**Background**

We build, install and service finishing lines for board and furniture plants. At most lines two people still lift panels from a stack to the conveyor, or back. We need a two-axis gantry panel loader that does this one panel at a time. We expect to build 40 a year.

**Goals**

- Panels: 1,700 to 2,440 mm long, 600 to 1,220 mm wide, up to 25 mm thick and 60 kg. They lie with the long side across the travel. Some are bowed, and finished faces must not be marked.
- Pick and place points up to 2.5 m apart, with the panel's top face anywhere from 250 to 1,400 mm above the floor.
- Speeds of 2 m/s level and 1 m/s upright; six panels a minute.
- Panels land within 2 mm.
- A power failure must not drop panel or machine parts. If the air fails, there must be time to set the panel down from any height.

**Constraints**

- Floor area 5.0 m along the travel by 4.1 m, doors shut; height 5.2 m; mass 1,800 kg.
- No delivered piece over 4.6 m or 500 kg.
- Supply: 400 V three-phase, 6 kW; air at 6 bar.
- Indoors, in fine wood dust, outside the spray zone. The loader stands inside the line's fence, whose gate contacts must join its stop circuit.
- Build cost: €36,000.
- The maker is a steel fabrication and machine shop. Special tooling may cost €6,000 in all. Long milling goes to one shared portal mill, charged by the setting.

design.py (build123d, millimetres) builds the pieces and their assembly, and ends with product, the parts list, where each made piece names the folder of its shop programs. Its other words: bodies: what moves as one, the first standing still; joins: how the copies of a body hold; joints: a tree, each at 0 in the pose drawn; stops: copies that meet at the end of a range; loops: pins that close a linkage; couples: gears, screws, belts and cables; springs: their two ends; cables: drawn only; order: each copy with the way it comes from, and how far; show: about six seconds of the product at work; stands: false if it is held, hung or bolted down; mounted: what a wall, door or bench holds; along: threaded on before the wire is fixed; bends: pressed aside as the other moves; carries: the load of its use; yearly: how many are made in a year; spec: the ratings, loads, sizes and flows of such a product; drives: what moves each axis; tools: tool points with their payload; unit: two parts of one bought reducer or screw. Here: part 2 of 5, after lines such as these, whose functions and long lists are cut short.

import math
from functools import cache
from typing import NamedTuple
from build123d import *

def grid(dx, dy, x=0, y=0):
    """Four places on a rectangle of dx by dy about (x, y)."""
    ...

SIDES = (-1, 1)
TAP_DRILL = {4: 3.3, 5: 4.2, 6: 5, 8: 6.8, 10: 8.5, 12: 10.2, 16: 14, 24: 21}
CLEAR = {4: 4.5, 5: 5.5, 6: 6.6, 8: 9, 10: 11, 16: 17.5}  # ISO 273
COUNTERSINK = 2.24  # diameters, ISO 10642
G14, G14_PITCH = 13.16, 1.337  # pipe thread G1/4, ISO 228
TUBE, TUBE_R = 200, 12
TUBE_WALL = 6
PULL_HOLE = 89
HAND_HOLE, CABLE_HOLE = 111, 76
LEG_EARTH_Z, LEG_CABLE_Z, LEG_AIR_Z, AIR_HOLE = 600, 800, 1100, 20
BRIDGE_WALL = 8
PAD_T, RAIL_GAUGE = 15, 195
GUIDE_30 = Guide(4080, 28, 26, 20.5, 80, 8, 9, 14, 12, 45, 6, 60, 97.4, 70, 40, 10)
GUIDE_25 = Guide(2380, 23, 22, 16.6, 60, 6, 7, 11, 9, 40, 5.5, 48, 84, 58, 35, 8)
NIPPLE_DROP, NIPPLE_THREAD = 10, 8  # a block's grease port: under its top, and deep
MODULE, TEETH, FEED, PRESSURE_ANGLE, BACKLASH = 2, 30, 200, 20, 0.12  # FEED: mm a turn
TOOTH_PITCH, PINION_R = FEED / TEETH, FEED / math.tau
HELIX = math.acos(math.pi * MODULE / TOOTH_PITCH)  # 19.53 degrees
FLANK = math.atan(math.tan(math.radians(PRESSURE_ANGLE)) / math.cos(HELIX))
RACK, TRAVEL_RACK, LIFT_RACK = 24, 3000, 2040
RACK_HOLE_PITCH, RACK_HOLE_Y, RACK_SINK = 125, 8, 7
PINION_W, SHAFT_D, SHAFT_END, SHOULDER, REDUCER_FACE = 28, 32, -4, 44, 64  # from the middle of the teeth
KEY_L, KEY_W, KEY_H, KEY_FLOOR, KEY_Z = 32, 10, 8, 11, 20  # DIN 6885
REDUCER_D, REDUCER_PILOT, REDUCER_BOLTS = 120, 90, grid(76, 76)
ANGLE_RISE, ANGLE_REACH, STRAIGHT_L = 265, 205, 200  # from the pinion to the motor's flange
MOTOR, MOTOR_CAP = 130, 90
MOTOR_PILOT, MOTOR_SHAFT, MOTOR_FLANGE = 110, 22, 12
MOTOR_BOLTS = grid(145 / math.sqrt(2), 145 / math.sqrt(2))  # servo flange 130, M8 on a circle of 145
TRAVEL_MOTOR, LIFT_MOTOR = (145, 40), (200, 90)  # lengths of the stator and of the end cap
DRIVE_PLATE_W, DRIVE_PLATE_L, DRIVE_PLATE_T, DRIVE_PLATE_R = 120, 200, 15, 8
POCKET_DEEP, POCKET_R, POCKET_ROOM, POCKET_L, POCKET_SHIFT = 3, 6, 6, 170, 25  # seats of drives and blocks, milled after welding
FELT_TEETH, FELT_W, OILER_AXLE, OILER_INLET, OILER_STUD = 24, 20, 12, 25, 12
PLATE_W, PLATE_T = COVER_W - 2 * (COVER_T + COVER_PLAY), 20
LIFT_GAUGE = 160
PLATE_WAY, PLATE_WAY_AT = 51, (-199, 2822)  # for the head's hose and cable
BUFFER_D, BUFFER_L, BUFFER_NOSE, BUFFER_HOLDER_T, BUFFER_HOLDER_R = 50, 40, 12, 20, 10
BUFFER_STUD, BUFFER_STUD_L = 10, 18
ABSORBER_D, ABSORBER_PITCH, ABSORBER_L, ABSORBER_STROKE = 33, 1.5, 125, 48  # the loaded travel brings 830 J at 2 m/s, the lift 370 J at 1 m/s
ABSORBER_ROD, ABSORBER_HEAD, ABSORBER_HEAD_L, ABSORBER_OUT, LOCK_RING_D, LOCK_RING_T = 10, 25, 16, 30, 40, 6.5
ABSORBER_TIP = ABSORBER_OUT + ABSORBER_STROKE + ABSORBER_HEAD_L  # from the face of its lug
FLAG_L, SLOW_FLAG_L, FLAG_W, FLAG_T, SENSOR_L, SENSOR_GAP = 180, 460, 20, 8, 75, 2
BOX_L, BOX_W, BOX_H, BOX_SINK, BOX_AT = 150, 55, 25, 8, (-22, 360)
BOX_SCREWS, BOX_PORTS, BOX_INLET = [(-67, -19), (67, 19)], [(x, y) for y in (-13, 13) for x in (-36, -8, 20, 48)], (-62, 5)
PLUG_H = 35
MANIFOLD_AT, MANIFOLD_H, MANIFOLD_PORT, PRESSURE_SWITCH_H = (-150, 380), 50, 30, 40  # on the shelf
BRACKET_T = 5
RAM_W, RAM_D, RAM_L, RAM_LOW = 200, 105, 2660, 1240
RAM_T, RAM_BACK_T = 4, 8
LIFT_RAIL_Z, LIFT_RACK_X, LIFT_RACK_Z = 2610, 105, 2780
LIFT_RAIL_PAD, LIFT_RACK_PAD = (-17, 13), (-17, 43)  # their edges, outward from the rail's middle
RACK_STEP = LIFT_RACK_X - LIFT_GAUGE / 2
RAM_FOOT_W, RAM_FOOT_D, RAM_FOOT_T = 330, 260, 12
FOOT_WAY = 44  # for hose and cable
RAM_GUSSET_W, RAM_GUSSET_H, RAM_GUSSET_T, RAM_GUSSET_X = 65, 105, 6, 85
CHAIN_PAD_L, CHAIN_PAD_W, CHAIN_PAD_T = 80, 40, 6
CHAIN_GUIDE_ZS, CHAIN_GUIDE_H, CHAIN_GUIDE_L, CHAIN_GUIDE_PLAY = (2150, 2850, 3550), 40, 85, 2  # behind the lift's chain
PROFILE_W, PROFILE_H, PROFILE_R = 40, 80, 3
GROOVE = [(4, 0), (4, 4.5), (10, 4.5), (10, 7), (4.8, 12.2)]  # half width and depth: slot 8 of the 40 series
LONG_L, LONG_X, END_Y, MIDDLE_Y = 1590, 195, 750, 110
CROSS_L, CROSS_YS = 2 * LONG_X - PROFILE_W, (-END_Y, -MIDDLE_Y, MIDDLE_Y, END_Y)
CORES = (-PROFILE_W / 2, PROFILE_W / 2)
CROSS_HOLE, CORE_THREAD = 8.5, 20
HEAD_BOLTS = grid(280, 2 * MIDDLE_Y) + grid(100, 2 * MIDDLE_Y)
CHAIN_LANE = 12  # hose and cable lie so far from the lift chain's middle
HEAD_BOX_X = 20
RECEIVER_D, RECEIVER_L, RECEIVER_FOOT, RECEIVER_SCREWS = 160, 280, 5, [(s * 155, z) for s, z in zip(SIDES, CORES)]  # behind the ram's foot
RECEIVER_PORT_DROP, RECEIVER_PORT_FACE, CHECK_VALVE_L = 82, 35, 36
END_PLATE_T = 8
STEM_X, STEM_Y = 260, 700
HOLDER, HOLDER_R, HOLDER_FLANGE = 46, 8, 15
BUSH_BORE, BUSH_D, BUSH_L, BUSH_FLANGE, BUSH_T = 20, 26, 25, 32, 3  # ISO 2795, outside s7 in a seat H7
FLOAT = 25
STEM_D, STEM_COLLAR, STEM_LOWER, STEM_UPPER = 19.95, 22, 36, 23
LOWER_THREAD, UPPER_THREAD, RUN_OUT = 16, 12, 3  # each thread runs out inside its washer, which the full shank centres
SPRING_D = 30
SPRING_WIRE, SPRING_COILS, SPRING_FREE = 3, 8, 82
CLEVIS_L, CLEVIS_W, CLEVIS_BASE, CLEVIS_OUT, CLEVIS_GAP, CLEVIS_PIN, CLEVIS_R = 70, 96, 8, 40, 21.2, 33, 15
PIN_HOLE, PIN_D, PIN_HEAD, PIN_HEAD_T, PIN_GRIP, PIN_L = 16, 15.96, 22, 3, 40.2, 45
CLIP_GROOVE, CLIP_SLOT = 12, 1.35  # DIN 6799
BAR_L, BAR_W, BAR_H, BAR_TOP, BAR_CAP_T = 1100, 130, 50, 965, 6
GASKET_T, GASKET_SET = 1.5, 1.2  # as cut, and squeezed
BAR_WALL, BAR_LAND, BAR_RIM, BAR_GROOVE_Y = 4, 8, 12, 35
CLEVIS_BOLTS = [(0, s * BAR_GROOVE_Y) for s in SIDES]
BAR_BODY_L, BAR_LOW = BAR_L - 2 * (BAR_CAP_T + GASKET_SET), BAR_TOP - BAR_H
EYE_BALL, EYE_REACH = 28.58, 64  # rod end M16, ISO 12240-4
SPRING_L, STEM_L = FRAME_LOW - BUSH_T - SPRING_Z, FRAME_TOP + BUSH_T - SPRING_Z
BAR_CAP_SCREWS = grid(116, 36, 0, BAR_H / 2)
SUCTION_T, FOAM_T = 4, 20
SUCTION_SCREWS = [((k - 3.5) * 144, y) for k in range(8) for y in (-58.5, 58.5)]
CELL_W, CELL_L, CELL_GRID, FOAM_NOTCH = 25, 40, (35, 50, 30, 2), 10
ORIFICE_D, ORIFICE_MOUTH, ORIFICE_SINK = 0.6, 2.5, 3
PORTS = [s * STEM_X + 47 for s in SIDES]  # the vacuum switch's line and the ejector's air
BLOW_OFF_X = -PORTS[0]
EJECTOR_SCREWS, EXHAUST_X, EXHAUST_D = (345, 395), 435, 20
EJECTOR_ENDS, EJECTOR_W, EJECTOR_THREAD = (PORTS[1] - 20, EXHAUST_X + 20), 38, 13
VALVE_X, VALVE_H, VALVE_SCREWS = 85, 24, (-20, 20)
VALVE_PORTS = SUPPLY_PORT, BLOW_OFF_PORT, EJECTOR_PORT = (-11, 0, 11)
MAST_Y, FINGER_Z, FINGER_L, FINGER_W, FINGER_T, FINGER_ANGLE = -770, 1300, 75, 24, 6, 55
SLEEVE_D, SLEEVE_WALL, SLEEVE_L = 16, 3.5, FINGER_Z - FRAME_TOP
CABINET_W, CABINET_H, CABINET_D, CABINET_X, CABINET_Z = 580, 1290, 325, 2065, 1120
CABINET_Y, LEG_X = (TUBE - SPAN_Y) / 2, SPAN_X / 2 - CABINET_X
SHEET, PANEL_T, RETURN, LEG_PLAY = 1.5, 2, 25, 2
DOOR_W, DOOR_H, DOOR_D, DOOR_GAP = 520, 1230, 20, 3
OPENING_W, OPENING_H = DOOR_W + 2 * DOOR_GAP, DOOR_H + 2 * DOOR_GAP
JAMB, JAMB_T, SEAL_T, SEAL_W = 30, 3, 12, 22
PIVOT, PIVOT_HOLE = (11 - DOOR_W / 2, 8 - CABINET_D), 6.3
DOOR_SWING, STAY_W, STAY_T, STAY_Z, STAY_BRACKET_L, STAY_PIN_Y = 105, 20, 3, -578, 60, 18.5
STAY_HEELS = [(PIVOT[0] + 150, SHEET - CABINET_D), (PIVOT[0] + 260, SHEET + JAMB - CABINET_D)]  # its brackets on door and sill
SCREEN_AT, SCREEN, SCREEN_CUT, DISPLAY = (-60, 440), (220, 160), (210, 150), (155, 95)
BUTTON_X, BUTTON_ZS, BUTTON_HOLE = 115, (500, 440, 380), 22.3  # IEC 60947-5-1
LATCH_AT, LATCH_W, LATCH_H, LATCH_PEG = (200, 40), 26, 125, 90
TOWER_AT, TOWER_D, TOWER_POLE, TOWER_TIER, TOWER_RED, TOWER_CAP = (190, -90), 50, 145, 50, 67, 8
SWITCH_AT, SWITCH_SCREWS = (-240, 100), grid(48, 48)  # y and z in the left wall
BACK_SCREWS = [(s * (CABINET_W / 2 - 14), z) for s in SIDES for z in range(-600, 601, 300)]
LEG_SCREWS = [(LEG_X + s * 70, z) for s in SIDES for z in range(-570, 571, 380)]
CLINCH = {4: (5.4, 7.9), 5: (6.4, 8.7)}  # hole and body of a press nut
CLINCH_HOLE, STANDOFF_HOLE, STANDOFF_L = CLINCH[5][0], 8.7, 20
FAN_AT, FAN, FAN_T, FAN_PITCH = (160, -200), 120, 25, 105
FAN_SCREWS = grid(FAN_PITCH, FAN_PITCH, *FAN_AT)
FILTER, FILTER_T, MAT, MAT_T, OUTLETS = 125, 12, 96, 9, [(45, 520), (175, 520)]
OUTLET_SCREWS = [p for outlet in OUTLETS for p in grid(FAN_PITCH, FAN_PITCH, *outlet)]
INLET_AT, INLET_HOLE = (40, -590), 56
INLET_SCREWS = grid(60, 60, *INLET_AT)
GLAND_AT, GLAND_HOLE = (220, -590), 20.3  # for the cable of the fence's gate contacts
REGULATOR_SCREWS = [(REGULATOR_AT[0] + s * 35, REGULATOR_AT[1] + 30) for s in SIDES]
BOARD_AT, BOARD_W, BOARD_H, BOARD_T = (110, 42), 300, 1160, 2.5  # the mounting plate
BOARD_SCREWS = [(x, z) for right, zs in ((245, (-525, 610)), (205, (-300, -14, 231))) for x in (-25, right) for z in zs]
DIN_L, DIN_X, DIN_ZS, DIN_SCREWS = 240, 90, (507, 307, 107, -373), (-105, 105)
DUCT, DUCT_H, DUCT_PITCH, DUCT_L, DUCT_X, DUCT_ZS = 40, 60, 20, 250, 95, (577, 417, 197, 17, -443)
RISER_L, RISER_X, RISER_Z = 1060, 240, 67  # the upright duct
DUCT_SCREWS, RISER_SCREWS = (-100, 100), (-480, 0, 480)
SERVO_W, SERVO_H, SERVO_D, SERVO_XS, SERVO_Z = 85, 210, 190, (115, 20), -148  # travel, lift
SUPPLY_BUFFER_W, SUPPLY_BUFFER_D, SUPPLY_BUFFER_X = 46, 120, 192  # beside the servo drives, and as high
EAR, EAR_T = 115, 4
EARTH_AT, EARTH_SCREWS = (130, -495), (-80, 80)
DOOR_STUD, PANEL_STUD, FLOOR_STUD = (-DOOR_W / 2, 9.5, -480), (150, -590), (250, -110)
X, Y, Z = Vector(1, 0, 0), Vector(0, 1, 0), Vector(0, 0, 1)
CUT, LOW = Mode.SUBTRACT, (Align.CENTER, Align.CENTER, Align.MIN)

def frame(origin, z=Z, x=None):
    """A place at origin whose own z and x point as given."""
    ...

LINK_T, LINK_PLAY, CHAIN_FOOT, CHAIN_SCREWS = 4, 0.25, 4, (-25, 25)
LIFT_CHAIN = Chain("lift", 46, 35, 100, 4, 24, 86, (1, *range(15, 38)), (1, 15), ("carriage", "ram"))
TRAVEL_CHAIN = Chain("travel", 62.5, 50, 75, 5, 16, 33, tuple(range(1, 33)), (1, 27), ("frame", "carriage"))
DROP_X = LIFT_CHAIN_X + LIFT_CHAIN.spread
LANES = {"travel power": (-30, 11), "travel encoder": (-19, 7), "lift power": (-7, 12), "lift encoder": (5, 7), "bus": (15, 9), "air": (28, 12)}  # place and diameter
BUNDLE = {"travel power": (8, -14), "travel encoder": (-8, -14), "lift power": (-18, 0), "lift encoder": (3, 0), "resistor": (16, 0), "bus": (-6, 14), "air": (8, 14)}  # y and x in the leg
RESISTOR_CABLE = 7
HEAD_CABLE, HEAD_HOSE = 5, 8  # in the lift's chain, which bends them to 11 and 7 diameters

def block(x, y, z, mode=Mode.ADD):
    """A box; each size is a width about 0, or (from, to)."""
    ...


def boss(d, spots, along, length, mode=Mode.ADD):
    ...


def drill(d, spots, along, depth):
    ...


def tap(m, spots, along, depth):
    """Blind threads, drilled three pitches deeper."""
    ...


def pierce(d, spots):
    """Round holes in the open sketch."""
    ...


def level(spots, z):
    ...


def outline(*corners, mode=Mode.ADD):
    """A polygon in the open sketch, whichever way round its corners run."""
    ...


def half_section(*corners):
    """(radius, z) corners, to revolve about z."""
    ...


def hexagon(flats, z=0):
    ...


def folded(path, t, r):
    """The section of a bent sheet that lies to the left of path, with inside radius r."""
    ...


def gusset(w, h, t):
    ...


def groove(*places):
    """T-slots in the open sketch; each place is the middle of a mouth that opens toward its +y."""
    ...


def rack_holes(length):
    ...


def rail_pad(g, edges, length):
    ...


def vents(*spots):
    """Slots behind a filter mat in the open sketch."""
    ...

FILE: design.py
@cache
def make_lift_rack_pad():
    """Carries the right rail, and stands out beside the ram with a step for the rack."""
    with BuildPart() as pad:
        add(rail_pad(GUIDE_25, LIFT_RACK_PAD, GUIDE_25.length))
        block(GUIDE_25.length, (RACK_STEP, LIFT_RACK_PAD[1]), (0, POCKET_DEEP), CUT)
        drill(6, [(LIFT_RACK_Z - LIFT_RAIL_Z + x, RACK_STEP + y, 0) for x, y in rack_holes(LIFT_RACK)], Z, PAD_T)
    return pad.part


@cache
def make_chain_guide():
    """Hooks round the lift's chain and keeps it beside the ram; the origin is on the edge of the left pad."""
    reach = DROP_X - LIFT_CHAIN.height / 2 - CHAIN_GUIDE_PLAY + LIFT_GAUGE / 2 + LIFT_RAIL_PAD[1]
    with BuildPart() as guide:
        extrude(folded([(reach, -CHAIN_GUIDE_L), (reach, 0), (0, 0)], BRACKET_T, BRACKET_T), CHAIN_GUIDE_H / 2, both=True)
    return guide.part


@cache
def make_ram_cap():
    with BuildPart() as cap:
        with BuildSketch() as plan:
            Rectangle(RAM_W, RAM_D + RAM_BACK_T, align=(Align.CENTER, Align.MIN))
            fillet(plan.vertices().group_by(Axis.Y)[0], 2 * RAM_T)
        extrude(amount=RAM_T)
    return cap.part


@cache
def make_ram_foot():
    with BuildPart() as foot:
        with BuildSketch():
            RectangleRounded(RAM_FOOT_W, RAM_FOOT_D, 6)
            pierce(CLEAR[8], HEAD_BOLTS)
            pierce(4, [(HEAD_BOX_X + x, -y) for x, y in BOX_SCREWS])
            pierce(FOOT_WAY, [(DROP_X, 0)])
        extrude(amount=RAM_FOOT_T)
    return foot.part


@cache
def make_ram_gusset():
    return gusset(RAM_GUSSET_W, RAM_GUSSET_H, RAM_GUSSET_T)


@cache
def make_chain_pad():
    with BuildPart() as pad:
        with BuildSketch():
            Rectangle(CHAIN_PAD_L, CHAIN_PAD_W)
            pierce(6, [(x, 0) for x in CHAIN_SCREWS])
        extrude(amount=CHAIN_PAD_T)
    return pad.part


# Head


def profile_section():
    """Slotted profile 40 x 80."""
    with BuildSketch() as section:
        RectangleRounded(PROFILE_W, PROFILE_H, PROFILE_R)
        groove(*[Location((0, s * PROFILE_H / 2, 0), 90 - s * 90) for s in SIDES], *[Location((s * PROFILE_W / 2, y, 0), -s * 90) for s in SIDES for y in CORES])
        void = [(17, 7), (11.5, 7), (5.5, 13), (-5.5, 13), (-11.5, 7), (-17, 7)]
        outline(*void, *[(-x, -y) for x, y in void], mode=CUT)
        with GridLocations(PROFILE_W - 10, PROFILE_H - 10, 2, 2):
            RectangleRounded(5, 5, 1, mode=CUT)
        pierce(TAP_DRILL[8], [(0, y) for y in CORES])
    return section.sketch


def member(length, cross_holes=()):
    with BuildPart() as profile:
        with BuildSketch(Plane.YZ):
            add(profile_section())
        extrude(amount=length / 2, both=True)
        for s in SIDES:
            drill(8, [(s * length / 2, 0, z) for z in CORES], X * -s, CORE_THREAD)
        for x in cross_holes:
            drill(CROSS_HOLE, [(x, -PROFILE_W / 2, z) for z in CORES], Y, PROFILE_W)
    return profile.part


@cache
def make_long_member():
    return member(LONG_L, CROSS_YS)


@cache
def make_cross_member():
    return member(CROSS_L)


@cache
def make_member_end():
    with BuildPart() as plate:
        with BuildSketch():
            RectangleRounded(PROFILE_W, PROFILE_H, PROFILE_R)
            pierce(6, [(0, 0)])
        extrude(amount=END_PLATE_T)
        with Locations(*[(0, y, END_PLATE_T) for y in CORES]):
            CounterSinkHole(CLEAR[8] / 2, COUNTERSINK * 8 / 2, counter_sink_angle=90)
    return plate.part


def holder_plan():
    """The stem is the origin; the flange lies on the long member, toward -x."""
    seat, end, half = LONG_X + PROFILE_W / 2 - STEM_X, END_Y - STEM_Y + PROFILE_W / 2, HOLDER / 2
    with BuildSketch() as plan:
        outline((seat, -half), (half, -half), (half, half), (seat + HOLDER_FLANGE, half), (seat + HOLDER_FLANGE, end), (seat, end))
        fillet(plan.vertices().group_by(Axis.X)[-1], HOLDER_R)
        fillet(plan.vertices().sort_by_distance((seat + HOLDER_FLANGE, half))[0], 12)
    return plan.sketch


@cache
def make_stem_holder():
    with BuildPart() as holder:
        extrude(holder_plan(), PROFILE_H / 2, both=True)
        Hole(BUSH_D / 2)  # H7
        chamfer(holder.edges().filter_by(GeomType.CIRCLE).filter_by(lambda e: abs(e.radius - BUSH_D / 2) < 0.01), 0.5)
        drill(CLEAR[8], [(0, END_Y - STEM_Y, z) for z in CORES], -X, HOLDER)
    return holder.part


def stem_profile():
    """(radius, z) from the lower tip up; z = 0 is the spring's seat, and the collar ends the float."""
    a, b, low, high = LOWER_THREAD / 2, UPPER_THREAD / 2, -STEM_LOWER, STEM_L + STEM_UPPER
    return [(a - 1.5, low), (a, low + 1.5), (a, 0), (STEM_COLLAR / 2, 0), (STEM_COLLAR / 2, SPRING_L - FLOAT), (STEM_D / 2, SPRING_L - FLOAT),
            (STEM_D / 2, STEM_L - 1), (STEM_D / 2 - 0.5, STEM_L), (b, STEM_L), (b, high - 1.5), (b - 1.5, high)]


@cache
def make_stem():
    with BuildPart() as stem:
        revolve(half_section((0, -STEM_LOWER), *stem_profile(), (0, STEM_L + STEM_UPPER)), Axis.Z)
    return stem.part


@cache
def make_stem_spring():
    with BuildPart() as spring:  # the room that its coils take
        with BuildSketch():
            Circle(SPRING_D / 2)
            Circle(SPRING_D / 2 - SPRING_WIRE, mode=CUT)
        extrude(amount=SPRING_L)
    return spring.part


def clevis_shoulder():
    """Where a cheek's slope runs into its round top: (x, z)."""
    dx, dz = CLEVIS_L / 2, CLEVIS_BASE - CLEVIS_PIN
    angle = math.atan2(dz, dx) + math.acos(CLEVIS_R / math.hypot(dx, dz))
    return CLEVIS_R * math.cos(angle), CLEVIS_PIN + CLEVIS_R * math.sin(angle)


@cache
def make_clevis():
    x, z = clevis_shoulder()
    with BuildPart() as clevis:
        with BuildSketch():
            Rectangle(CLEVIS_L, CLEVIS_W)
            pierce(CLEAR[8], CLEVIS_BOLTS)
        extrude(amount=CLEVIS_BASE)
        with BuildSketch(Plane.XZ.offset(CLEVIS_GAP / 2), Plane.XZ.offset(-CLEVIS_OUT / 2)):
            with BuildLine():
                Polyline((-x, z), (-CLEVIS_L / 2, CLEVIS_BASE), (CLEVIS_L / 2, CLEVIS_BASE), (x, z))
                ThreePointArc((x, z), (0, CLEVIS_PIN + CLEVIS_R), (-x, z))
            make_face()
            pierce(PIN_HOLE, [(0, CLEVIS_PIN)])  # H7
        extrude(amount=(CLEVIS_OUT - CLEVIS_GAP) / 2)
    return clevis.part


@cache
def make_clevis_pin():
    r, neck = PIN_D / 2, CLIP_GROOVE / 2
    with BuildPart() as pin:
        revolve(half_section((0, -PIN_HEAD_T), (PIN_HEAD / 2, -PIN_HEAD_T), (PIN_HEAD / 2, 0), (r, 0), (r, PIN_GRIP), (neck, PIN_GRIP), (neck, PIN_GRIP + CLIP_SLOT),
                             (r, PIN_GRIP + CLIP_SLOT), (r, PIN_L - 1), (r - 1, PIN_L), (0, PIN_L)), Axis.Z)
    return pin.part


def bar_outline():
    with BuildSketch() as section:
        Rectangle(BAR_W, BAR_H, align=(Align.CENTER, Align.MIN))
        fillet(section.vertices().group_by(Axis.Y)[-1], PROFILE_R)
    return section.sketch


def bar_section():
    """Open below, with rims for the suction plate, two T-slots and a land for the ports."""
    side, rim, slot = BAR_W / 2 - BAR_WALL, BAR_W / 2 - BAR_RIM, BAR_H - GROOVE[-1][1] - 3
    room = [(rim, 0), (rim, 14), (side, 18), (side, BAR_H - 15), (rim, BAR_H - 11), (rim, BAR_H - BAR_WALL), (BAR_GROOVE_Y + 13, BAR_H - BAR_WALL),
            (BAR_GROOVE_Y + 13, BAR_H - BAR_LAND), (BAR_GROOVE_Y + 6, slot), (BAR_GROOVE_Y - 6, slot), (BAR_GROOVE_Y - 13, BAR_H - BAR_LAND)]
    with BuildSketch() as section:
        add(bar_outline())
        outline(*room, *[(-y, z) for y, z in room[::-1]], mode=CUT)
        groove(*[(s * BAR_GROOVE_Y, BAR_H) for s in SIDES])
    return section.sketch


@cache
def make_gripper_bar():
    with BuildPart() as bar:
        with BuildSketch(Plane.YZ):
            add(bar_section())
        extrude(amount=BAR_BODY_L / 2, both=True)
        for d, places in ((G14, [*PORTS, BLOW_OFF_X]), (CLEAR[5], EJECTOR_SCREWS), (EXHAUST_D, [EXHAUST_X])):
            drill(d, [(x, 0, BAR_H) for x in places], -Z, BAR_LAND)
        tap(4, level(SUCTION_SCREWS, 0), Z, 8.5)
        for s in SIDES:
            tap(4, [(s * BAR_BODY_L / 2, y, z) for y, z in BAR_CAP_SCREWS], X * -s, 11)
    return bar.part


def bar_end(t):
    with BuildPart() as end:
        with BuildSketch():
            add(bar_outline())
            pierce(CLEAR[4], BAR_CAP_SCREWS)
        extrude(amount=t)
    return end.part


@cache
def make_bar_cap():
    return bar_end(BAR_CAP_T)


@cache
def make_cap_gasket():
    return bar_end(GASKET_T)


@cache
def make_plate_gasket():
    with BuildPart() as gasket:
        with BuildSketch():
            Rectangle(BAR_L, BAR_W)
            RectangleRounded(BAR_L - 2 * BAR_RIM, BAR_W - 2 * BAR_RIM, 3, mode=CUT)
            pierce(CLEAR[4], SUCTION_SCREWS)
        extrude(amount=GASKET_T)
    return gasket.part


@cache
def make_ejector_gasket():
    with BuildPart() as gasket:
        with BuildSketch():
            with Locations((sum(EJECTOR_ENDS) / 2, 0)):
                RectangleRounded(EJECTOR_ENDS[1] - EJECTOR_ENDS[0], EJECTOR_W, 2)
            for d, places in ((10, PORTS[1:]), (CLEAR[5], EJECTOR_SCREWS), (EXHAUST_D, [EXHAUST_X])):
                pierce(d, [(x, 0) for x in places])
        extrude(amount=GASKET_T)
    return gasket.part


@cache
def make_suction_plate():
    """An open cell draws 2.5 l/min through its orifice. A panel 600 wide leaves 28 open in each bar, which keeps -40 kPa: both hold 2200 N."""
    with BuildPart() as plate:
        with BuildSketch():
            RectangleRounded(BAR_L, BAR_W, 1)
        extrude(amount=SUCTION_T)
        with Locations((0, 0, SUCTION_T)), GridLocations(*CELL_GRID):
            CounterBoreHole(ORIFICE_D / 2, ORIFICE_MOUTH / 2, ORIFICE_SINK, SUCTION_T)
        with Locations(*level(SUCTION_SCREWS, SUCTION_T)):
            CounterSinkHole(CLEAR[4] / 2, COUNTERSINK * 4 / 2, counter_sink_angle=90)
    return plate.part


@cache
def make_foam_pad():
    """Is notched over the screws, so that it is changed together with its suction plate."""
    with BuildPart() as foam:
        with BuildSketch():
            RectangleRounded(BAR_L, BAR_W, 3)
            with GridLocations(*CELL_GRID):
                SlotOverall(CELL_L, CELL_W, rotation=90, mode=CUT)
            for x, y in SUCTION_SCREWS:
                SlotCenterPoint((x, math.copysign(BAR_W / 2, y)), (x, y), FOAM_NOTCH, mode=CUT)
        extrude(amount=FOAM_T)
    return foam.part


@cache
def make_mast_sleeve():
    with BuildPart() as sleeve:
        with BuildSketch():
            Circle(SLEEVE_D / 2)
            Circle(SLEEVE_D / 2 - SLEEVE_WALL, mode=CUT)
        extrude(amount=SLEEVE_L)
    return sleeve.part


@cache
def make_sensor_finger():
    with BuildPart() as finger:
        with BuildSketch():
            with Locations((FINGER_L / 2, 0)):
                SlotCenterToCenter(FINGER_L, FINGER_W)
            pierce(CLEAR[8], [(0, 0)])
            pierce(12.5, [(FINGER_L, 0)])
        extrude(amount=FINGER_T)
    return finger.part


# Cabinet


@cache
def make_cabinet_shell():
    w = CABINET_W / 2
    with BuildPart() as shell:
        extrude(folded([(RETURN - w, 0), (-w, 0), (-w, -CABINET_D), (w, -CABINET_D), (w, 0), (w - RETURN, 0)], SHEET, SHEET), CABINET_H / 2, both=True)
        with BuildSketch(Plane.XZ.offset(CABINET_D)):
            RectangleRounded(OPENING_W, OPENING_H, 1)
        extrude(amount=-SHEET, mode=CUT)
        drill(CLINCH_HOLE, [(x, 0, z) for x, z in BACK_SCREWS], -Y, SHEET)
        drill(12, [(-w, *SWITCH_AT)], X, SHEET)
        drill(CLEAR[4], [(-w, SWITCH_AT[0] + y, SWITCH_AT[1] + z) for y, z in SWITCH_SCREWS], X, SHEET)
    return shell.part


def cabinet_plan():
    """Fits inside the shell, and round the leg."""
    w, d, notch = CABINET_W / 2 - SHEET, CABINET_D - SHEET, TUBE / 2 + LEG_PLAY
    with BuildSketch() as plan:
        with Locations((0, -CABINET_D / 2)):
            RectangleRounded(2 * w, d - SHEET, SHEET)
        Rectangle(CABINET_W - 2 * RETURN - 1, 10, align=(Align.CENTER, Align.MAX))
        with Locations((LEG_X, 0)):
            RectangleRounded(2 * notch, 2 * (TUBE + LEG_PLAY), TUBE_R, mode=CUT)
    return plan.sketch


@cache
def make_cabinet_roof():
    with BuildPart() as roof:
        with BuildSketch():
            add(cabinet_plan())
            pierce(BUTTON_HOLE, [TOWER_AT])
        extrude(amount=PANEL_T)
    return roof.part


@cache
def make_cabinet_floor():
    with BuildPart() as floor:
        with BuildSketch():
            add(cabinet_plan())
            pierce(CLEAR[4], FAN_SCREWS)
            pierce(6, [FLOOR_STUD])
            vents(FAN_AT)
        extrude(amount=PANEL_T)
    return floor.part


def angle_section():
    with BuildSketch() as section:
        outline((0, 0), (0, JAMB), (JAMB_T, JAMB), (JAMB_T, JAMB_T), (JAMB, JAMB_T), (JAMB, 0))
    return section.sketch


def jamb(length, pivot=False):
    """An angle along z, mitred; its heel is the origin, one leg lines the opening (+y), the other carries the seal (+x)."""
    with BuildPart() as angle:
        extrude(angle_section(), length / 2, both=True)
        with BuildSketch(Plane.XZ):
            outline((0, -length / 2), (JAMB, JAMB - length / 2), (JAMB, length / 2 - JAMB), (0, length / 2))
        extrude(amount=-JAMB, mode=Mode.INTERSECT)
        if pivot:  # one at each end, so that the same piece serves above and below
            drill(5, [(0, SHEET + JAMB - CABINET_D - PIVOT[1], s * PIVOT[0]) for s in SIDES], X, JAMB_T)
    return angle.part


@cache
def make_door_jamb():
    return jamb(OPENING_H + 2 * JAMB_T)


@cache
def make_door_sill():
    return jamb(OPENING_W + 2 * JAMB_T, pivot=True)


@cache
def make_door_seal():
    with BuildPart() as seal:
        with BuildSketch():
            RectangleRounded(OPENING_W - 2, OPENING_H - 2, 3)
            RectangleRounded(OPENING_W - 2 - 2 * SEAL_W, OPENING_H - 2 - 2 * SEAL_W, 5, mode=CUT)
        extrude(amount=SEAL_T)
    return seal.part


@cache
def make_door():
    """A shallow pan; y is measured from its face."""
    w, h, bend = DOOR_W / 2, DOOR_H / 2, 2 * SHEET + 0.5  # the open corners are welded shut
    with BuildPart() as door:
        extrude(folded([(-w, DOOR_D), (-w, 0), (w, 0), (w, DOOR_D)], SHEET, SHEET), h - bend, both=True)
        with BuildSketch(Plane.YZ):
            add(folded([(DOOR_D, h), (0, h), (0, -h), (DOOR_D, -h)], SHEET, SHEET))
        extrude(amount=w - bend, both=True)
        with BuildSketch(Plane.XZ):
            with Locations(SCREEN_AT):
                RectangleRounded(*SCREEN_CUT, 1)
            with Locations(*[(BUTTON_X, z) for z in BUTTON_ZS], LATCH_AT):
                Circle(BUTTON_HOLE / 2)
            with Locations((LATCH_AT[0], LATCH_AT[1] - LATCH_PEG)):
                Circle(6.1)
        extrude(amount=-SHEET, mode=CUT)
        drill(PIVOT_HOLE, [(PIVOT[0], PIVOT[1] + CABINET_D, -h)], Z, DOOR_H)
        drill(6, [DOOR_STUD], X, SHEET)
    return door.part


@cache
def make_stay_bracket():
    """An offcut of the jambs' angle; its x leg is welded on, its y leg carries a pin of the stay."""
    with BuildPart() as bracket:
        extrude(angle_section(), STAY_BRACKET_L / 2, both=True)
        drill(5, [(0, STAY_PIN_Y, 0)], X, JAMB_T)
    return bracket.part


def stay_span(swing):
    """From the door's pin to the sill's, with the door open by so many degrees."""
    door, sill = (Vector(x, y + STAY_PIN_Y) - Vector(PIVOT) for x, y in STAY_HEELS)
    return sill - door.rotate(Axis.Z, -swing)


@cache
def make_door_stay():
    """Turns on the door's pin; the end of its slot meets the sill's pin when the door is open."""
    near, far = stay_span(0).length - 5, stay_span(DOOR_SWING).length - (PIVOT_HOLE - 6) / 2
    with BuildPart() as stay:
        with BuildSketch():
            SlotCenterPoint((far / 2, 0), (far, 0), STAY_W)
            SlotCenterPoint(((near + far) / 2, 0), (far, 0), PIVOT_HOLE, mode=CUT)
            pierce(PIVOT_HOLE, [(0, 0)])
        extrude(amount=STAY_T)
    return stay.part


@cache
def make_back_panel():
    """Lies on its outer face; its y is the product's z."""
    with BuildPart() as panel:
        with BuildSketch():
            RectangleRounded(CABINET_W, CABINET_H, 3)
            pierce(CLEAR[5], BACK_SCREWS)
            pierce(CLEAR[6], LEG_SCREWS)
            pierce(STANDOFF_HOLE, BOARD_SCREWS)
            pierce(CLINCH_HOLE, INLET_SCREWS + REGULATOR_SCREWS)
            pierce(INLET_HOLE, [INLET_AT])
            pierce(GLAND_HOLE, [GLAND_AT])
            pierce(6, [PANEL_STUD])
            pierce(AIR_HOLE + 12, [(LEG_X, LEG_AIR_Z - CABINET_Z)])
            pierce(CLINCH[4][0], OUTLET_SCREWS)
            vents(*OUTLETS)
        extrude(amount=PANEL_T)
    return panel.part


DIN_HOLES = [(DIN_X + x, z) for z in DIN_ZS for x in DIN_SCREWS]
DUCT_HOLES = [(DUCT_X + x, z) for z in DUCT_ZS for x in DUCT_SCREWS] + [(RISER_X, RISER_Z + z) for z in RISER_SCREWS]
UNIT_HOLES = [(x, SERVO_Z + s * EAR) for x in (*SERVO_XS, SUPPLY_BUFFER_X) for s in SIDES] + [(EARTH_AT[0] + x, EARTH_AT[1]) for x in EARTH_SCREWS]


@cache
def make_mounting_plate():
    with BuildPart() as plate:
        with BuildSketch():
            with Locations(BOARD_AT):
                RectangleRounded(BOARD_W, BOARD_H, 3)
            pierce(CLEAR[6], BOARD_SCREWS)
            pierce(CLINCH_HOLE, DIN_HOLES + DUCT_HOLES + UNIT_HOLES)
        extrude(amount=BOARD_T)
    return plate.part


# Bought: guides and drives


def rail_section(g, play=0):
    w, n, h = g.width / 2 + play, g.waist / 2 + play, g.height
    half = [(w, -play), (w, 0.45 * h), (n, 0.58 * h), (n, 0.68 * h), (w, 0.8 * h), (w, 0.95 * h + play), (w - 0.05 * h, h + play)]
    with BuildSketch(Plane.YZ) as section:
        outline(*half, *[(-y, z) for y, z in half[::-1]])
    return section.sketch


def guide_rail(g):
    with BuildPart() as rail:
        extrude(rail_section(g), g.length / 2, both=True)
        with Locations(*[(x, 0, g.height) for x in g.holes]):
            CounterBoreHole(g.hole / 2, g.head / 2, g.sink, g.height)
    return rail.part


def grease_port(g, end):
    return frame((end * g.block_l / 2, 0, g.top - NIPPLE_DROP), X * end)


def guide_block(g):
    with BuildPart() as runner:
        block(g.steel_l, g.block_w, (g.gap, g.top))
        chamfer(runner.edges().filter_by(Axis.X).group_by(Axis.Z)[-1], 0.8)
        block(g.block_l, g.block_w - 2, (g.gap, g.top - 2))  # end caps with wipers
        extrude(rail_section(g, 0.15), g.block_l / 2, both=True, mode=CUT)
        drill(g.screw, level(grid(g.bolts, g.bolts), g.top), -Z, g.deep)
        for s in SIDES:
            drill(6, [grease_port(g, s).position], X * -s, NIPPLE_THREAD)  # the port that isn't used is plugged
    return runner.part


@cache
def make_travel_rail():
    return guide_rail(GUIDE_30)


@cache
def make_travel_block():
    return guide_block(GUIDE_30)


@cache
def make_lift_rail():
    return guide_rail(GUIDE_25)


@cache
def make_lift_block():
    return guide_block(GUIDE_25)


@cache
def make_grease_nipple():
    with BuildPart() as nipple:
        revolve(half_section(*shank(6, 5.5), (3, 3), (2.45, 4.4), (2.45, 5.8), (3.25, 6.8), (3.25, 7.9), (1.6, 10.5), (0, 10.5)), Axis.Z)  # DIN 71412 A
        extrude(hexagon(7), 3)
        drill(2.5, [(0, 0, 3)], -Z, 8.5)
    return nipple.part


@cache
def make_rack(length):
    """Right-hand helical; each end runs along the middle of a gap."""
    skew, root, half = RACK * math.tan(HELIX), RACK - 2.25 * MODULE, length / 2
    tip, foot = (TOOTH_PITCH / 4 - rise * MODULE * math.tan(FLANK) for rise in (1, -1.25))
    middles = [(k + 0.5) * TOOTH_PITCH - half for k in range(round(length / TOOTH_PITCH))]
    teeth = [p for x in middles for p in ((x - foot, root), (x - tip, RACK), (x + tip, RACK), (x + foot, root))]
    with BuildPart() as rack:
        with BuildSketch(Plane(origin=(skew / 2, 0, 0), x_dir=X, z_dir=Z)):
            outline((-half, 0), (-half, root), *teeth, (half, root), (half, 0))
        extrude(amount=math.hypot(skew, RACK), dir=Vector(-skew, 0, RACK).normalized())
        with Locations(*level(rack_holes(length), RACK)):
            CounterBoreHole(3.5, 5.5, RACK_SINK, RACK)
    return rack.part


def gear_section(teeth):
    """Involute teeth, the first on +x."""
    pitch_r = PINION_R * teeth / TEETH
    base = pitch_r * math.cos(FLANK)
    involute = lambda a: math.tan(a) - a
    half = lambda r: (TOOTH_PITCH / 2 - BACKLASH) / 2 / pitch_r + involute(FLANK) - involute(math.acos(min(base / r, 1)))
    radii = (pitch_r - 1.25 * MODULE, pitch_r, pitch_r + MODULE)
    flank = lambda k, s: [(r * math.cos(k * math.tau / teeth + s * half(r)), r * math.sin(k * math.tau / teeth + s * half(r))) for r in radii]
    with BuildSketch() as section:
        with BuildLine():
            for k in range(teeth):
                ThreePointArc(*flank(k, -1))
                Line(flank(k, -1)[2], flank(k, 1)[2])
                ThreePointArc(*flank(k, 1)[::-1])
                Line(flank(k, 1)[0], flank(k + 1, -1)[0])
        make_face()
    return section.face()


def helical_gear(teeth, width, hand):
    """z = 0 is the middle of the teeth; hand is 1 for right and -1 for left."""
    twist = hand * 360 * width * math.tan(HELIX) / (teeth * TOOTH_PITCH)
    return Solid.extrude_linear_with_rotation(Pos(0, 0, -width / 2) * Rot(0, 0, -twist / 2) * gear_section(teeth), (0, 0, -width / 2), Z * width, twist)


@cache
def make_pinion():
    with BuildPart() as pinion:
        add(helical_gear(TEETH, PINION_W, -1))
        boss(50, [(0, 0, PINION_W / 2)], Z, SHOULDER - PINION_W / 2)
        revolve(half_section((0, -PINION_W / 2), (21, -PINION_W / 2), (21, SHAFT_END - 0.5), (SHAFT_D / 2, SHAFT_END - 0.5), (SHAFT_D / 2, SHOULDER - 1),
                             (SHAFT_D / 2 + 1, SHOULDER), (0, SHOULDER)), Axis.Z, mode=CUT)
        block((0, SHAFT_D / 2 + 3.3), KEY_W, (SHAFT_END - 1, SHOULDER), CUT)
    return pinion.part


@cache
def make_key():
    with BuildPart() as key:
        with BuildSketch():
            SlotOverall(KEY_L, KEY_W)
        extrude(amount=KEY_H)
        chamfer(key.edges().filter_by(Plane.XY), 0.5)
    return key.part


KEY_SEAT = frame((KEY_FLOOR, 0, KEY_Z), X, Z)
ANGLE_FLANGE, STRAIGHT_FLANGE = frame((-ANGLE_REACH, 0, ANGLE_RISE), -X, -Y), Pos(0, 0, STRAIGHT_L)
ANGLE_INSIDE, STRAIGHT_INSIDE = (ANGLE_RISE + 12, ANGLE_REACH - 17), (121, STRAIGHT_L - 96)  # top of the output, length of the input


def carrier_section(top, play=0):
    return half_section((0, SHOULDER), (20 + play, SHOULDER), (20 + play, 84 - play), (40 + play, 84 - play), (40 + play, 120 + play),
                        (16 + play, 120 + play), (16 + play, top + play), (0, top + play))


def hub_section(length, play=0):
    return half_section((0, -8 + play), (22 + play, -8 + play), (22 + play, -62 - play), (10 + play, -62 - play), (10 + play, -length - play), (0, -length - play))


def reducer_case(flange, inside, angled):
    """z = 0 is the middle of the pinion; its gears stay undrawn."""
    with BuildPart() as adapter:
        with BuildSketch():
            RectangleRounded(MOTOR, MOTOR, 10)
        extrude(amount=-20)
        boss(REDUCER_D - 6, [(0, 0, -20)], -Z, ANGLE_REACH - 70 if angled else 20)
    with BuildPart() as room:
        revolve(hub_section(inside[1], 0.1), Axis.Z)
        boss(MOTOR_PILOT, [(0, 0, 0)], -Z, 6)
        boss(30, [(0, 0, 0)], -Z, 10)
        boss(8, level(MOTOR_BOLTS, 0), -Z, 16)
    with BuildPart() as case:
        boss(REDUCER_PILOT - 0.02, [(0, 0, REDUCER_FACE)], -Z, 12)
        chamfer(case.edges().group_by(Axis.Z)[0], 1)
        boss(REDUCER_D, [(0, 0, REDUCER_FACE)], Z, 145 if angled else 100)
        if angled:
            with BuildSketch(Plane.XZ):
                with Locations((0, ANGLE_RISE)):
                    RectangleRounded(REDUCER_D + 2, REDUCER_D, 14)
            extrude(amount=REDUCER_D / 2 + 1, both=True)
        add(flange * adapter.part)
        add(flange * room.part, mode=CUT)
        revolve(carrier_section(inside[0], 0.1), Axis.Z, mode=CUT)
        drill(8, level(REDUCER_BOLTS, REDUCER_FACE), Z, 16)
    return case.part


def reducer_shaft(top, sun=0):
    with BuildPart() as shaft:
        revolve(carrier_section(top), Axis.Z)
        boss(SHAFT_D, [(0, 0, SHAFT_END)], Z, SHOULDER - SHAFT_END)
        chamfer(shaft.edges().group_by(Axis.Z)[0], 1)
        with BuildSketch(Plane(KEY_SEAT)):
            SlotOverall(KEY_L, KEY_W)
        extrude(amount=KEY_H, mode=CUT)
        drill(10, [(0, 0, SHAFT_END)], Z, 22)
        if sun:
            drill(20.6, [(0, 0, top)], -Z, sun)  # the sun gear runs in the planet carrier
    return shaft.part


def reducer_hub(length):
    with BuildPart() as hub:
        revolve(hub_section(length), Axis.Z)
        drill(MOTOR_SHAFT, [(0, 0, 0)], -Z, 57)
        block((0, 14.3), 8, (-57, 0), CUT)  # keyway, DIN 6885
    return hub.part


@cache
def make_travel_reducer():
    return reducer_case(ANGLE_FLANGE, ANGLE_INSIDE, True)


@cache
def make_travel_reducer_shaft():
    return reducer_shaft(ANGLE_INSIDE[0])


@cache
def make_travel_reducer_hub():
    return reducer_hub(ANGLE_INSIDE[1])


@cache
def make_lift_reducer():
    return reducer_case(STRAIGHT_FLANGE, STRAIGHT_INSIDE, False)


@cache
def make_lift_reducer_shaft():
    return reducer_shaft(STRAIGHT_INSIDE[0], sun=26)


@cache
def make_lift_reducer_hub():
    return reducer_hub(STRAIGHT_INSIDE[1])


def sockets(stator, cap):
    """The mouths of a motor's power and encoder sockets."""
    return (0, MOTOR / 2 + 10, stator - 35), (0, MOTOR_CAP / 2 + 8, stator + cap / 2)


def motor_case(stator, cap):
    """The flange is z = 0; the end cap holds the absolute encoder and, on the lift, the brake."""
    power, encoder = sockets(stator, cap)
    with BuildPart() as motor:
        with BuildSketch():
            RectangleRounded(MOTOR, MOTOR, 10)
            pierce(CLEAR[8], MOTOR_BOLTS)
        extrude(amount=stator)
        with BuildSketch(Plane.XY.offset(MOTOR_FLANGE)):
            with GridLocations(MOTOR, MOTOR, 2, 2):
                RectangleRounded(48, 48, 10)
        extrude(amount=stator, mode=CUT)
        boss(MOTOR_CAP, [(0, 0, stator)], Z, cap)
        fillet(motor.edges().group_by(Axis.Z)[-1], 6)
        boss(MOTOR_PILOT - 0.02, [(0, 0, 0)], -Z, 5)
        boss(30, [power], -Y, 12)
        boss(22, [encoder], -Y, 12)
        drill(20, [power], -Y, 10)
        drill(14, [encoder], -Y, 10)
        drill(MOTOR_SHAFT + 0.2, [(0, 0, -5)], Z, stator + cap - 10)
        drill(71, [(0, 0, 24.9)], Z, stator - 49.8)
    return motor.part


def motor_rotor(stator, cap):
    with BuildPart() as rotor:
        boss(MOTOR_SHAFT, [(0, 0, -55)], Z, stator + cap + 35)
        chamfer(rotor.edges().group_by(Axis.Z)[0], 1)
        boss(70, [(0, 0, 25)], Z, stator - 50)
        block((0, 14), 8, (-50, -12))  # key
    return rotor.part


@cache
def make_travel_motor():
    return motor_case(*TRAVEL_MOTOR)


@cache
def make_travel_rotor():
    return motor_rotor(*TRAVEL_MOTOR)


@cache
def make_lift_motor():
    return motor_case(*LIFT_MOTOR)


@cache
def make_lift_rotor():
    return motor_rotor(*LIFT_MOTOR)


POWER_PLUG, ENCODER_PLUG = (20, 28, 22, 30, 13.5), (14, 20, 14, 24, 7.5)  # thread, body, height and reach of the outlet, bore


def angled_plug(thread, d, rise, reach, bore):
    with BuildPart() as plug:
        boss(d, [(0, 0, 0)], Z, rise + d / 2)
        fillet(plug.edges().group_by(Axis.Z)[-1], 2)
        boss(thread, [(0, 0, 0)], -Z, 8)
        boss(d - 6, [(0, 0, rise)], X, reach)
        drill(bore, [(reach, 0, rise)], -X, 8)
    return plug.part


@cache
def make_power_plug():
    return angled_plug(*POWER_PLUG)


@cache
def make_encoder_plug():
    return angled_plug(*ENCODER_PLUG)

@cache
def make_oiler():
    """The hollow axle of the felt gear, fed from the side; z = 0 is the middle of the pinion's teeth."""
    low, high, seat = -FELT_W / 2, FELT_W / 2 + 0.2, REDUCER_FACE - DRIVE_PLATE_T
    with BuildPart() as oiler:
        boss(OILER_AXLE + 6, [(0, 0, low)], Z, 2)
        boss(OILER_AXLE, [(0, 0, low)], Z, high - low)
        extrude(hexagon(17, high), seat - high)
        boss(8, [(0, 0, seat)], Z, OILER_STUD)
        drill(4.2, [(0, 0, OILER_INLET)], Y, 9)
        drill(3, [(0, 0, -2)], Z, OILER_INLET + 5)
        drill(2, [(0, -OILER_AXLE / 2, 0)], Y, OILER_AXLE)
    return oiler.part


@cache
def make_oiler_felt():
    """Rolls in mesh with the pinion and wets its flanks, which carry the oil on to the rack."""
    with BuildPart() as felt:
        add(helical_gear(FELT_TEETH, FELT_W, 1))
        drill(OILER_AXLE + 0.1, [(0, 0, -FELT_W / 2)], Z, FELT_W)
        drill(OILER_AXLE + 7, [(0, 0, -FELT_W / 2)], Z, 2.1)
    return felt.part


@cache
def make_lubricator():
    with BuildPart() as can:
        revolve(half_section((0, -12), (4, -12), (4, 0), (28, 0), (28, 30), (30, 32), (30, 94), (24, 100), (0, 100)), Axis.Z)
        drill(4.2, [(0, s * 12, 100) for s in SIDES], -Z, 6)
    return can.part


@cache
def make_shock_absorber():
    """z = 0 is the face of its lug; the rod's head comes to rest on its end."""
    with BuildPart() as tube:
        boss(ABSORBER_D, [(0, 0, ABSORBER_OUT)], -Z, ABSORBER_L)
        chamfer(tube.edges().filter_by(GeomType.CIRCLE), 1)
        drill(ABSORBER_ROD, [(0, 0, ABSORBER_OUT)], -Z, ABSORBER_OUT + ABSORBER_STROKE + 1)
    return tube.part


@cache
def make_absorber_rod():
    with BuildPart() as rod:
        boss(ABSORBER_HEAD, [(0, 0, ABSORBER_TIP)], -Z, ABSORBER_HEAD_L)
        chamfer(rod.edges().group_by(Axis.Z)[-1], 1.5)
        boss(ABSORBER_ROD, [(0, 0, 0)], Z, ABSORBER_OUT + ABSORBER_STROKE)
    return rod.part


@cache
def make_travel_buffer():
    """Is bonded to a steel disc with a stud, which seats on z = 0. It takes the knock of the absorber's head, and gives 3 mm under its full force."""
    with BuildPart() as buffer:
        revolve(half_section(*shank(BUFFER_STUD, BUFFER_STUD_L), (BUFFER_STUD / 2, 0), (BUFFER_D / 2, 0), (BUFFER_D / 2, BUFFER_L), (0, BUFFER_L)), Axis.Z)
        fillet(buffer.edges().filter_by(GeomType.CIRCLE).group_by(Axis.Z)[-1], BUFFER_NOSE)
    return buffer.part


@cache
def make_lock_ring():
    with BuildPart() as ring:
        with BuildSketch():
            Circle(LOCK_RING_D / 2)
            with PolarLocations(LOCK_RING_D / 2, 4, 45):
                Rectangle(3, 5, mode=CUT)
            Circle(ABSORBER_D / 2, mode=CUT)
        extrude(amount=LOCK_RING_T)
    return ring.part


@cache
def make_proximity_switch():
    """Its sensing face is z = 0."""
    with BuildPart() as sensor:
        boss(12, [(0, 0, 0)], Z, SENSOR_L)
        chamfer(sensor.edges().filter_by(GeomType.CIRCLE), 0.6)
        drill(4.2, [(0, 0, SENSOR_L)], -Z, 4)
    return sensor.part


@cache
def make_signal_box():
    with BuildPart() as box:
        with BuildSketch():
            RectangleRounded(BOX_L, BOX_W, 5)
        extrude(amount=BOX_H)
        with Locations(*level(BOX_SCREWS, BOX_H)):
            CounterBoreHole(CLEAR[4] / 2, 4, BOX_SINK)
        drill(12, level([*BOX_PORTS, BOX_INLET], BOX_H), -Z, 10)  # M12 x 1, IEC 61076-2-101
    return box.part


@cache
def make_signal_plug():
    with BuildPart() as plug:
        revolve(half_section((0, -8), (6, -8), (6, 0), (7.5, 0), (7.5, 24), (6, PLUG_H), (4.7, PLUG_H), (4.7, PLUG_H - 4), (0, PLUG_H - 4)), Axis.Z)
    return plug.part


def chain_link(c, lanes=(), dividers=()):
    """Pin holes at the origin, pins one pitch along x. In place of the crossbars, an end link has a foot and a comb to which the cables of its lanes are tied."""
    r, pin, inner, outer = c.height / 2, 0.3 * c.height, c.inside / 2, c.width / 2
    web = (r + 0.5, c.pitch - r - 0.5)
    with BuildPart() as link:
        for face, middle, to in ((outer - LINK_T, 0, web[1]), (inner, c.pitch, web[0])):
            with BuildSketch(Plane.XZ.offset(face)):
                outline((middle, -r), (to, -r), (to, r), (middle, r))
                with Locations((middle, 0)):
                    Circle(r)
            extrude(amount=LINK_T)
        block(web, (-outer, -inner), c.height)
        boss(pin - 0.2, [(c.pitch, -inner, 0)], -Y, outer - inner - 0.5)
        drill(pin, [(0, 0, 0)], -Y, outer)
        mirror(about=Plane.XZ)
        if lanes:
            block(web, c.width, (r - 1, r + CHAIN_FOOT))
            block(web, c.inside, (0, r), CUT)
            block((c.pitch / 2 - 12, c.pitch / 2 + 12), c.inside - 1, (r, r + CHAIN_FOOT))
            drill(CLEAR[6], [(c.pitch / 2, y, r) for y in CHAIN_SCREWS], Z, CHAIN_FOOT)
            comb = (c.pitch / 2 + 9, c.pitch / 2 + 12)
            block(comb, c.inside - 1, (-7, r))
            for y, d in lanes:
                block(comb, (y - d / 2 - 0.1, y + d / 2 + 0.1), (-7, d / 2 + 0.1), CUT)
        else:
            block(web, c.inside, (-r, LINK_T - r))
            block(web, c.inside, (r - LINK_T, r))
            block((0.2 * c.pitch, 0.8 * c.pitch), c.inside - 1, (r - LINK_T, r))
            for y in dividers:
                block(web, (y - 0.5, y + 0.5), c.height)
    return link.part


@cache
def make_lift_chain_link():
    return chain_link(LIFT_CHAIN)


@cache
def make_lift_chain_end():
    return chain_link(LIFT_CHAIN, [(-CHAIN_LANE, HEAD_CABLE), (CHAIN_LANE, HEAD_HOSE)])


@cache
def make_travel_chain_link():
    lanes = list(LANES.values())
    return chain_link(TRAVEL_CHAIN, dividers=[(y0 + d0 / 2 + y1 - d1 / 2) / 2 for (y0, d0), (y1, d1) in zip(lanes, lanes[1:])])


@cache
def make_travel_chain_end():
    return chain_link(TRAVEL_CHAIN, LANES.values())


def snap_ring(hole, wall, rim, height, shut):
    """A plug or grommet that snaps into a hole; the wall's outer face is z = 0."""
    r, bore = hole / 2 - 0.1, hole / 2 - 3
    middle = [(0, height), (0, height - 3), (bore, height - 3)] if shut else [(bore, height)]
    with BuildPart() as ring:
        revolve(half_section((bore, -wall - 4), (r - 0.5, -wall - 4), (r + 0.7, -wall - 0.1), (r, -wall - 0.1), (r, 0), (r + rim, 0), (r + rim, height - 2),
                             (r + rim - 2, height), *middle), Axis.Z)
    return ring.part


@cache
def make_beam_plug():
    return snap_ring(PULL_HOLE, TUBE_WALL, 5, 4, True)


@cache
def make_bridge_plug():
    return snap_ring(HAND_HOLE, BRIDGE_WALL, 18, 12, True)


GROMMETS = {"Cable grommet": (PULL_HOLE, TUBE_WALL), "Beam grommet": (CABLE_HOLE, TUBE_WALL), "Hose grommet": (AIR_HOLE, TUBE_WALL),
            "Plate grommet": (PLATE_WAY, PLATE_T), "Foot grommet": (FOOT_WAY, RAM_FOOT_T)}  # hole and wall


@cache
def make_grommet(name):
    return snap_ring(*GROMMETS[name], 4, 4, False)


@cache
def make_cable_entry():
    """Shuts the cabinet off from the leg; each cable is pushed through its membrane."""
    with BuildPart() as entry:
        add(make_beam_plug())
        for name, (x, y) in BUNDLE.items():
            if name != "air":
                drill((LANES[name][1] if name in LANES else RESISTOR_CABLE) + 0.2, [(x, y, 0)], Z, 5)
    return entry.part


# Bought: head


@cache
def make_stem_bush():
    with BuildPart() as bush:
        revolve(half_section((BUSH_BORE / 2, BUSH_T - BUSH_L), (BUSH_D / 2, BUSH_T - BUSH_L), (BUSH_D / 2, 0), (BUSH_FLANGE / 2, 0), (BUSH_FLANGE / 2, BUSH_T),
                             (BUSH_BORE / 2, BUSH_T)), Axis.Z)
        chamfer(bush.edges().filter_by(GeomType.CIRCLE).group_by(Axis.Z)[0], 0.6)
    return bush.part


@cache
def make_rod_end():
    with BuildPart() as eye:
        boss(38, [(0, -7.5, 0)], Y, 15)
        fillet(eye.edges().filter_by(GeomType.CIRCLE), 2)
        boss(22, [(0, 0, -EYE_REACH)], Z, 47)
        extrude(hexagon(22, -EYE_REACH), 8)
        drill(16, [(0, 0, -EYE_REACH)], Z, 28)
        Sphere(EYE_BALL / 2 + 0.03, rotation=(90, 0, 0), mode=CUT)
    return eye.part


@cache
def make_rod_end_ball():
    with BuildPart() as ball:
        Sphere(EYE_BALL / 2, rotation=(90, 0, 0))
        block(30, 21, 30, Mode.INTERSECT)
        drill(PIN_HOLE, [(0, -11, 0)], Y, 22)
    return ball.part


SUCTION = frame((sum(EJECTOR_SCREWS) / 2, EJECTOR_W / 2, -14), -Y)  # the mouth of the ejector's suction port
SCREEN_D, SCREEN_T, FLAP_D, FLAP_SEAT = 22, 3, 18, 13


@cache
def make_ejector():
    """Hangs under the bar's land, with its gasket on z = 0; air comes in under the port, and leaves through the silencer under the exhaust hole."""
    with BuildPart() as ejector:
        block(EJECTOR_ENDS, EJECTOR_W, (-28, 0))
        drill(6, [(PORTS[1], 0, 0)], -Z, 24)
        drill(EXHAUST_D - 2, [(EXHAUST_X, 0, 0)], -Z, 24)
        drill(5, [(PORTS[1], 0, -20)], X, EXHAUST_X - PORTS[1])
        for d, start, depth in ((SCREEN_D, 0, SCREEN_T), (FLAP_D - 8, 0, FLAP_SEAT), (FLAP_D, FLAP_SEAT, 12)):
            drill(d, [SUCTION.position - Y * start], -Y, depth)
        drill(5, [(x, 0, 0) for x in EJECTOR_SCREWS], -Z, EJECTOR_THREAD)
    return ejector.part


@cache
def make_ejector_screen():
    with BuildPart() as screen:
        boss(SCREEN_D, [(0, 0, 0)], Z, SCREEN_T)
    return screen.part


@cache
def make_ejector_flap():
    """Lifts off its seat while the ejector sucks, and shuts the vacuum in when its air fails."""
    with BuildPart() as flap:
        with BuildSketch(Plane.XY.offset(FLAP_SEAT)):
            Circle(FLAP_D / 2)
            Circle(FLAP_D / 2 - 2, mode=CUT)
            Circle(FLAP_D / 2 - 2.5)
            Rectangle(4, FLAP_D / 2 - 1, align=(Align.CENTER, Align.MIN))
        extrude(amount=1)
    return flap.part


@cache
def make_bar_fitting():
    with BuildPart() as fitting:
        revolve(half_section((3, -7), (G14 / 2, -7), (G14 / 2, 0), (6.9, 0), (6.9, 18.5), (6, 18.5), (6, 21), (4.1, 21), (4.1, 2.5), (3, 2.5)), Axis.Z)
        with BuildSketch():
            RegularPolygon(8, 6, major_radius=False)
            Circle(5, mode=CUT)
        extrude(amount=5.5)
    return fitting.part


@cache
def make_air_valve():
    """Lies on z = 0; it has its ports on both sides, so that it can be fitted either way up."""
    with BuildPart() as valve:
        with BuildSketch():
            RectangleRounded(66, 35, 2)
            pierce(CLEAR[4], [(x, 0) for x in VALVE_SCREWS])
        extrude(amount=VALVE_H)
        for s in SIDES:
            drill(8.2, [(x, s * 17.5, 14) for x in VALVE_PORTS], Y * -s, 10)  # the row that isn't used is plugged
    return valve.part


@cache
def make_valve_coil():
    with BuildPart() as coil:
        block((33, 67), 34, (1, 33))
        fillet(coil.edges().filter_by(Axis.X), 3)
        drill(4.2, [(50, -17, 14)], Y, 34)
    return coil.part


@cache
def make_air_manifold():
    with BuildPart() as manifold:
        block(30, 44, (0, MANIFOLD_H))
        boss(8, [(0, 0, 0)], -Z, 10)
        drill(12.2, [(0, 22, MANIFOLD_PORT)], -Y, 15)
        drill(HEAD_HOSE + 0.2, [(0, -22, MANIFOLD_PORT)], Y, 44)
        drill(G14, [(0, 0, MANIFOLD_H)], -Z, 10)
        drill(5, [(0, 0, MANIFOLD_H)], -Z, MANIFOLD_H - MANIFOLD_PORT)
    return manifold.part


@cache
def make_pressure_switch():
    with BuildPart() as switch:
        boss(G14, [(0, 0, 0)], -Z, 7)
        extrude(hexagon(22), 10)
        boss(21, [(0, 0, 0)], Z, PRESSURE_SWITCH_H)
        drill(4.2, [(0, 0, PRESSURE_SWITCH_H)], -Z, 4)
    return switch.part


RECEIVER_INLET = frame((DROP_X, RECEIVER_PORT_DROP, RECEIVER_PORT_FACE), -Z)
RECEIVER_OUTLETS = [(s * (VALVE_X + SUPPLY_PORT), RECEIVER_PORT_DROP) for s in SIDES]


@cache
def make_air_receiver():
    """Its foot lies on z = 0, and its y points down to the ports."""
    with BuildPart() as receiver:
        boss(RECEIVER_D, [(-RECEIVER_L / 2, 0, RECEIVER_FOOT - 1 + RECEIVER_D / 2)], X, RECEIVER_L)
        fillet(receiver.edges().filter_by(GeomType.CIRCLE), 20)
        block(CROSS_L - 10, PROFILE_H - 16, (0, RECEIVER_FOOT))
        block(RECEIVER_L - 2, (RECEIVER_PORT_DROP - 24, RECEIVER_PORT_DROP + 11), (RECEIVER_PORT_FACE, RECEIVER_PORT_FACE + 30))
        with BuildPart(mode=CUT) as room:
            boss(RECEIVER_D - 5, [(2.5 - RECEIVER_L / 2, 0, RECEIVER_FOOT - 1 + RECEIVER_D / 2)], X, RECEIVER_L - 5)
            fillet(room.edges().filter_by(GeomType.CIRCLE), 17.5)
        ports = [(DROP_X, RECEIVER_PORT_DROP), *RECEIVER_OUTLETS]
        drill(HEAD_HOSE + 0.2, level(ports, RECEIVER_PORT_FACE), Z, 24)
        drill(6, level(ports, RECEIVER_PORT_FACE + 20), -Y, 20)
        drill(G14, [RECEIVER_INLET.position], Z, 10)
        drill(CLEAR[8], level(RECEIVER_SCREWS, 0), Z, RECEIVER_FOOT)
    return receiver.part
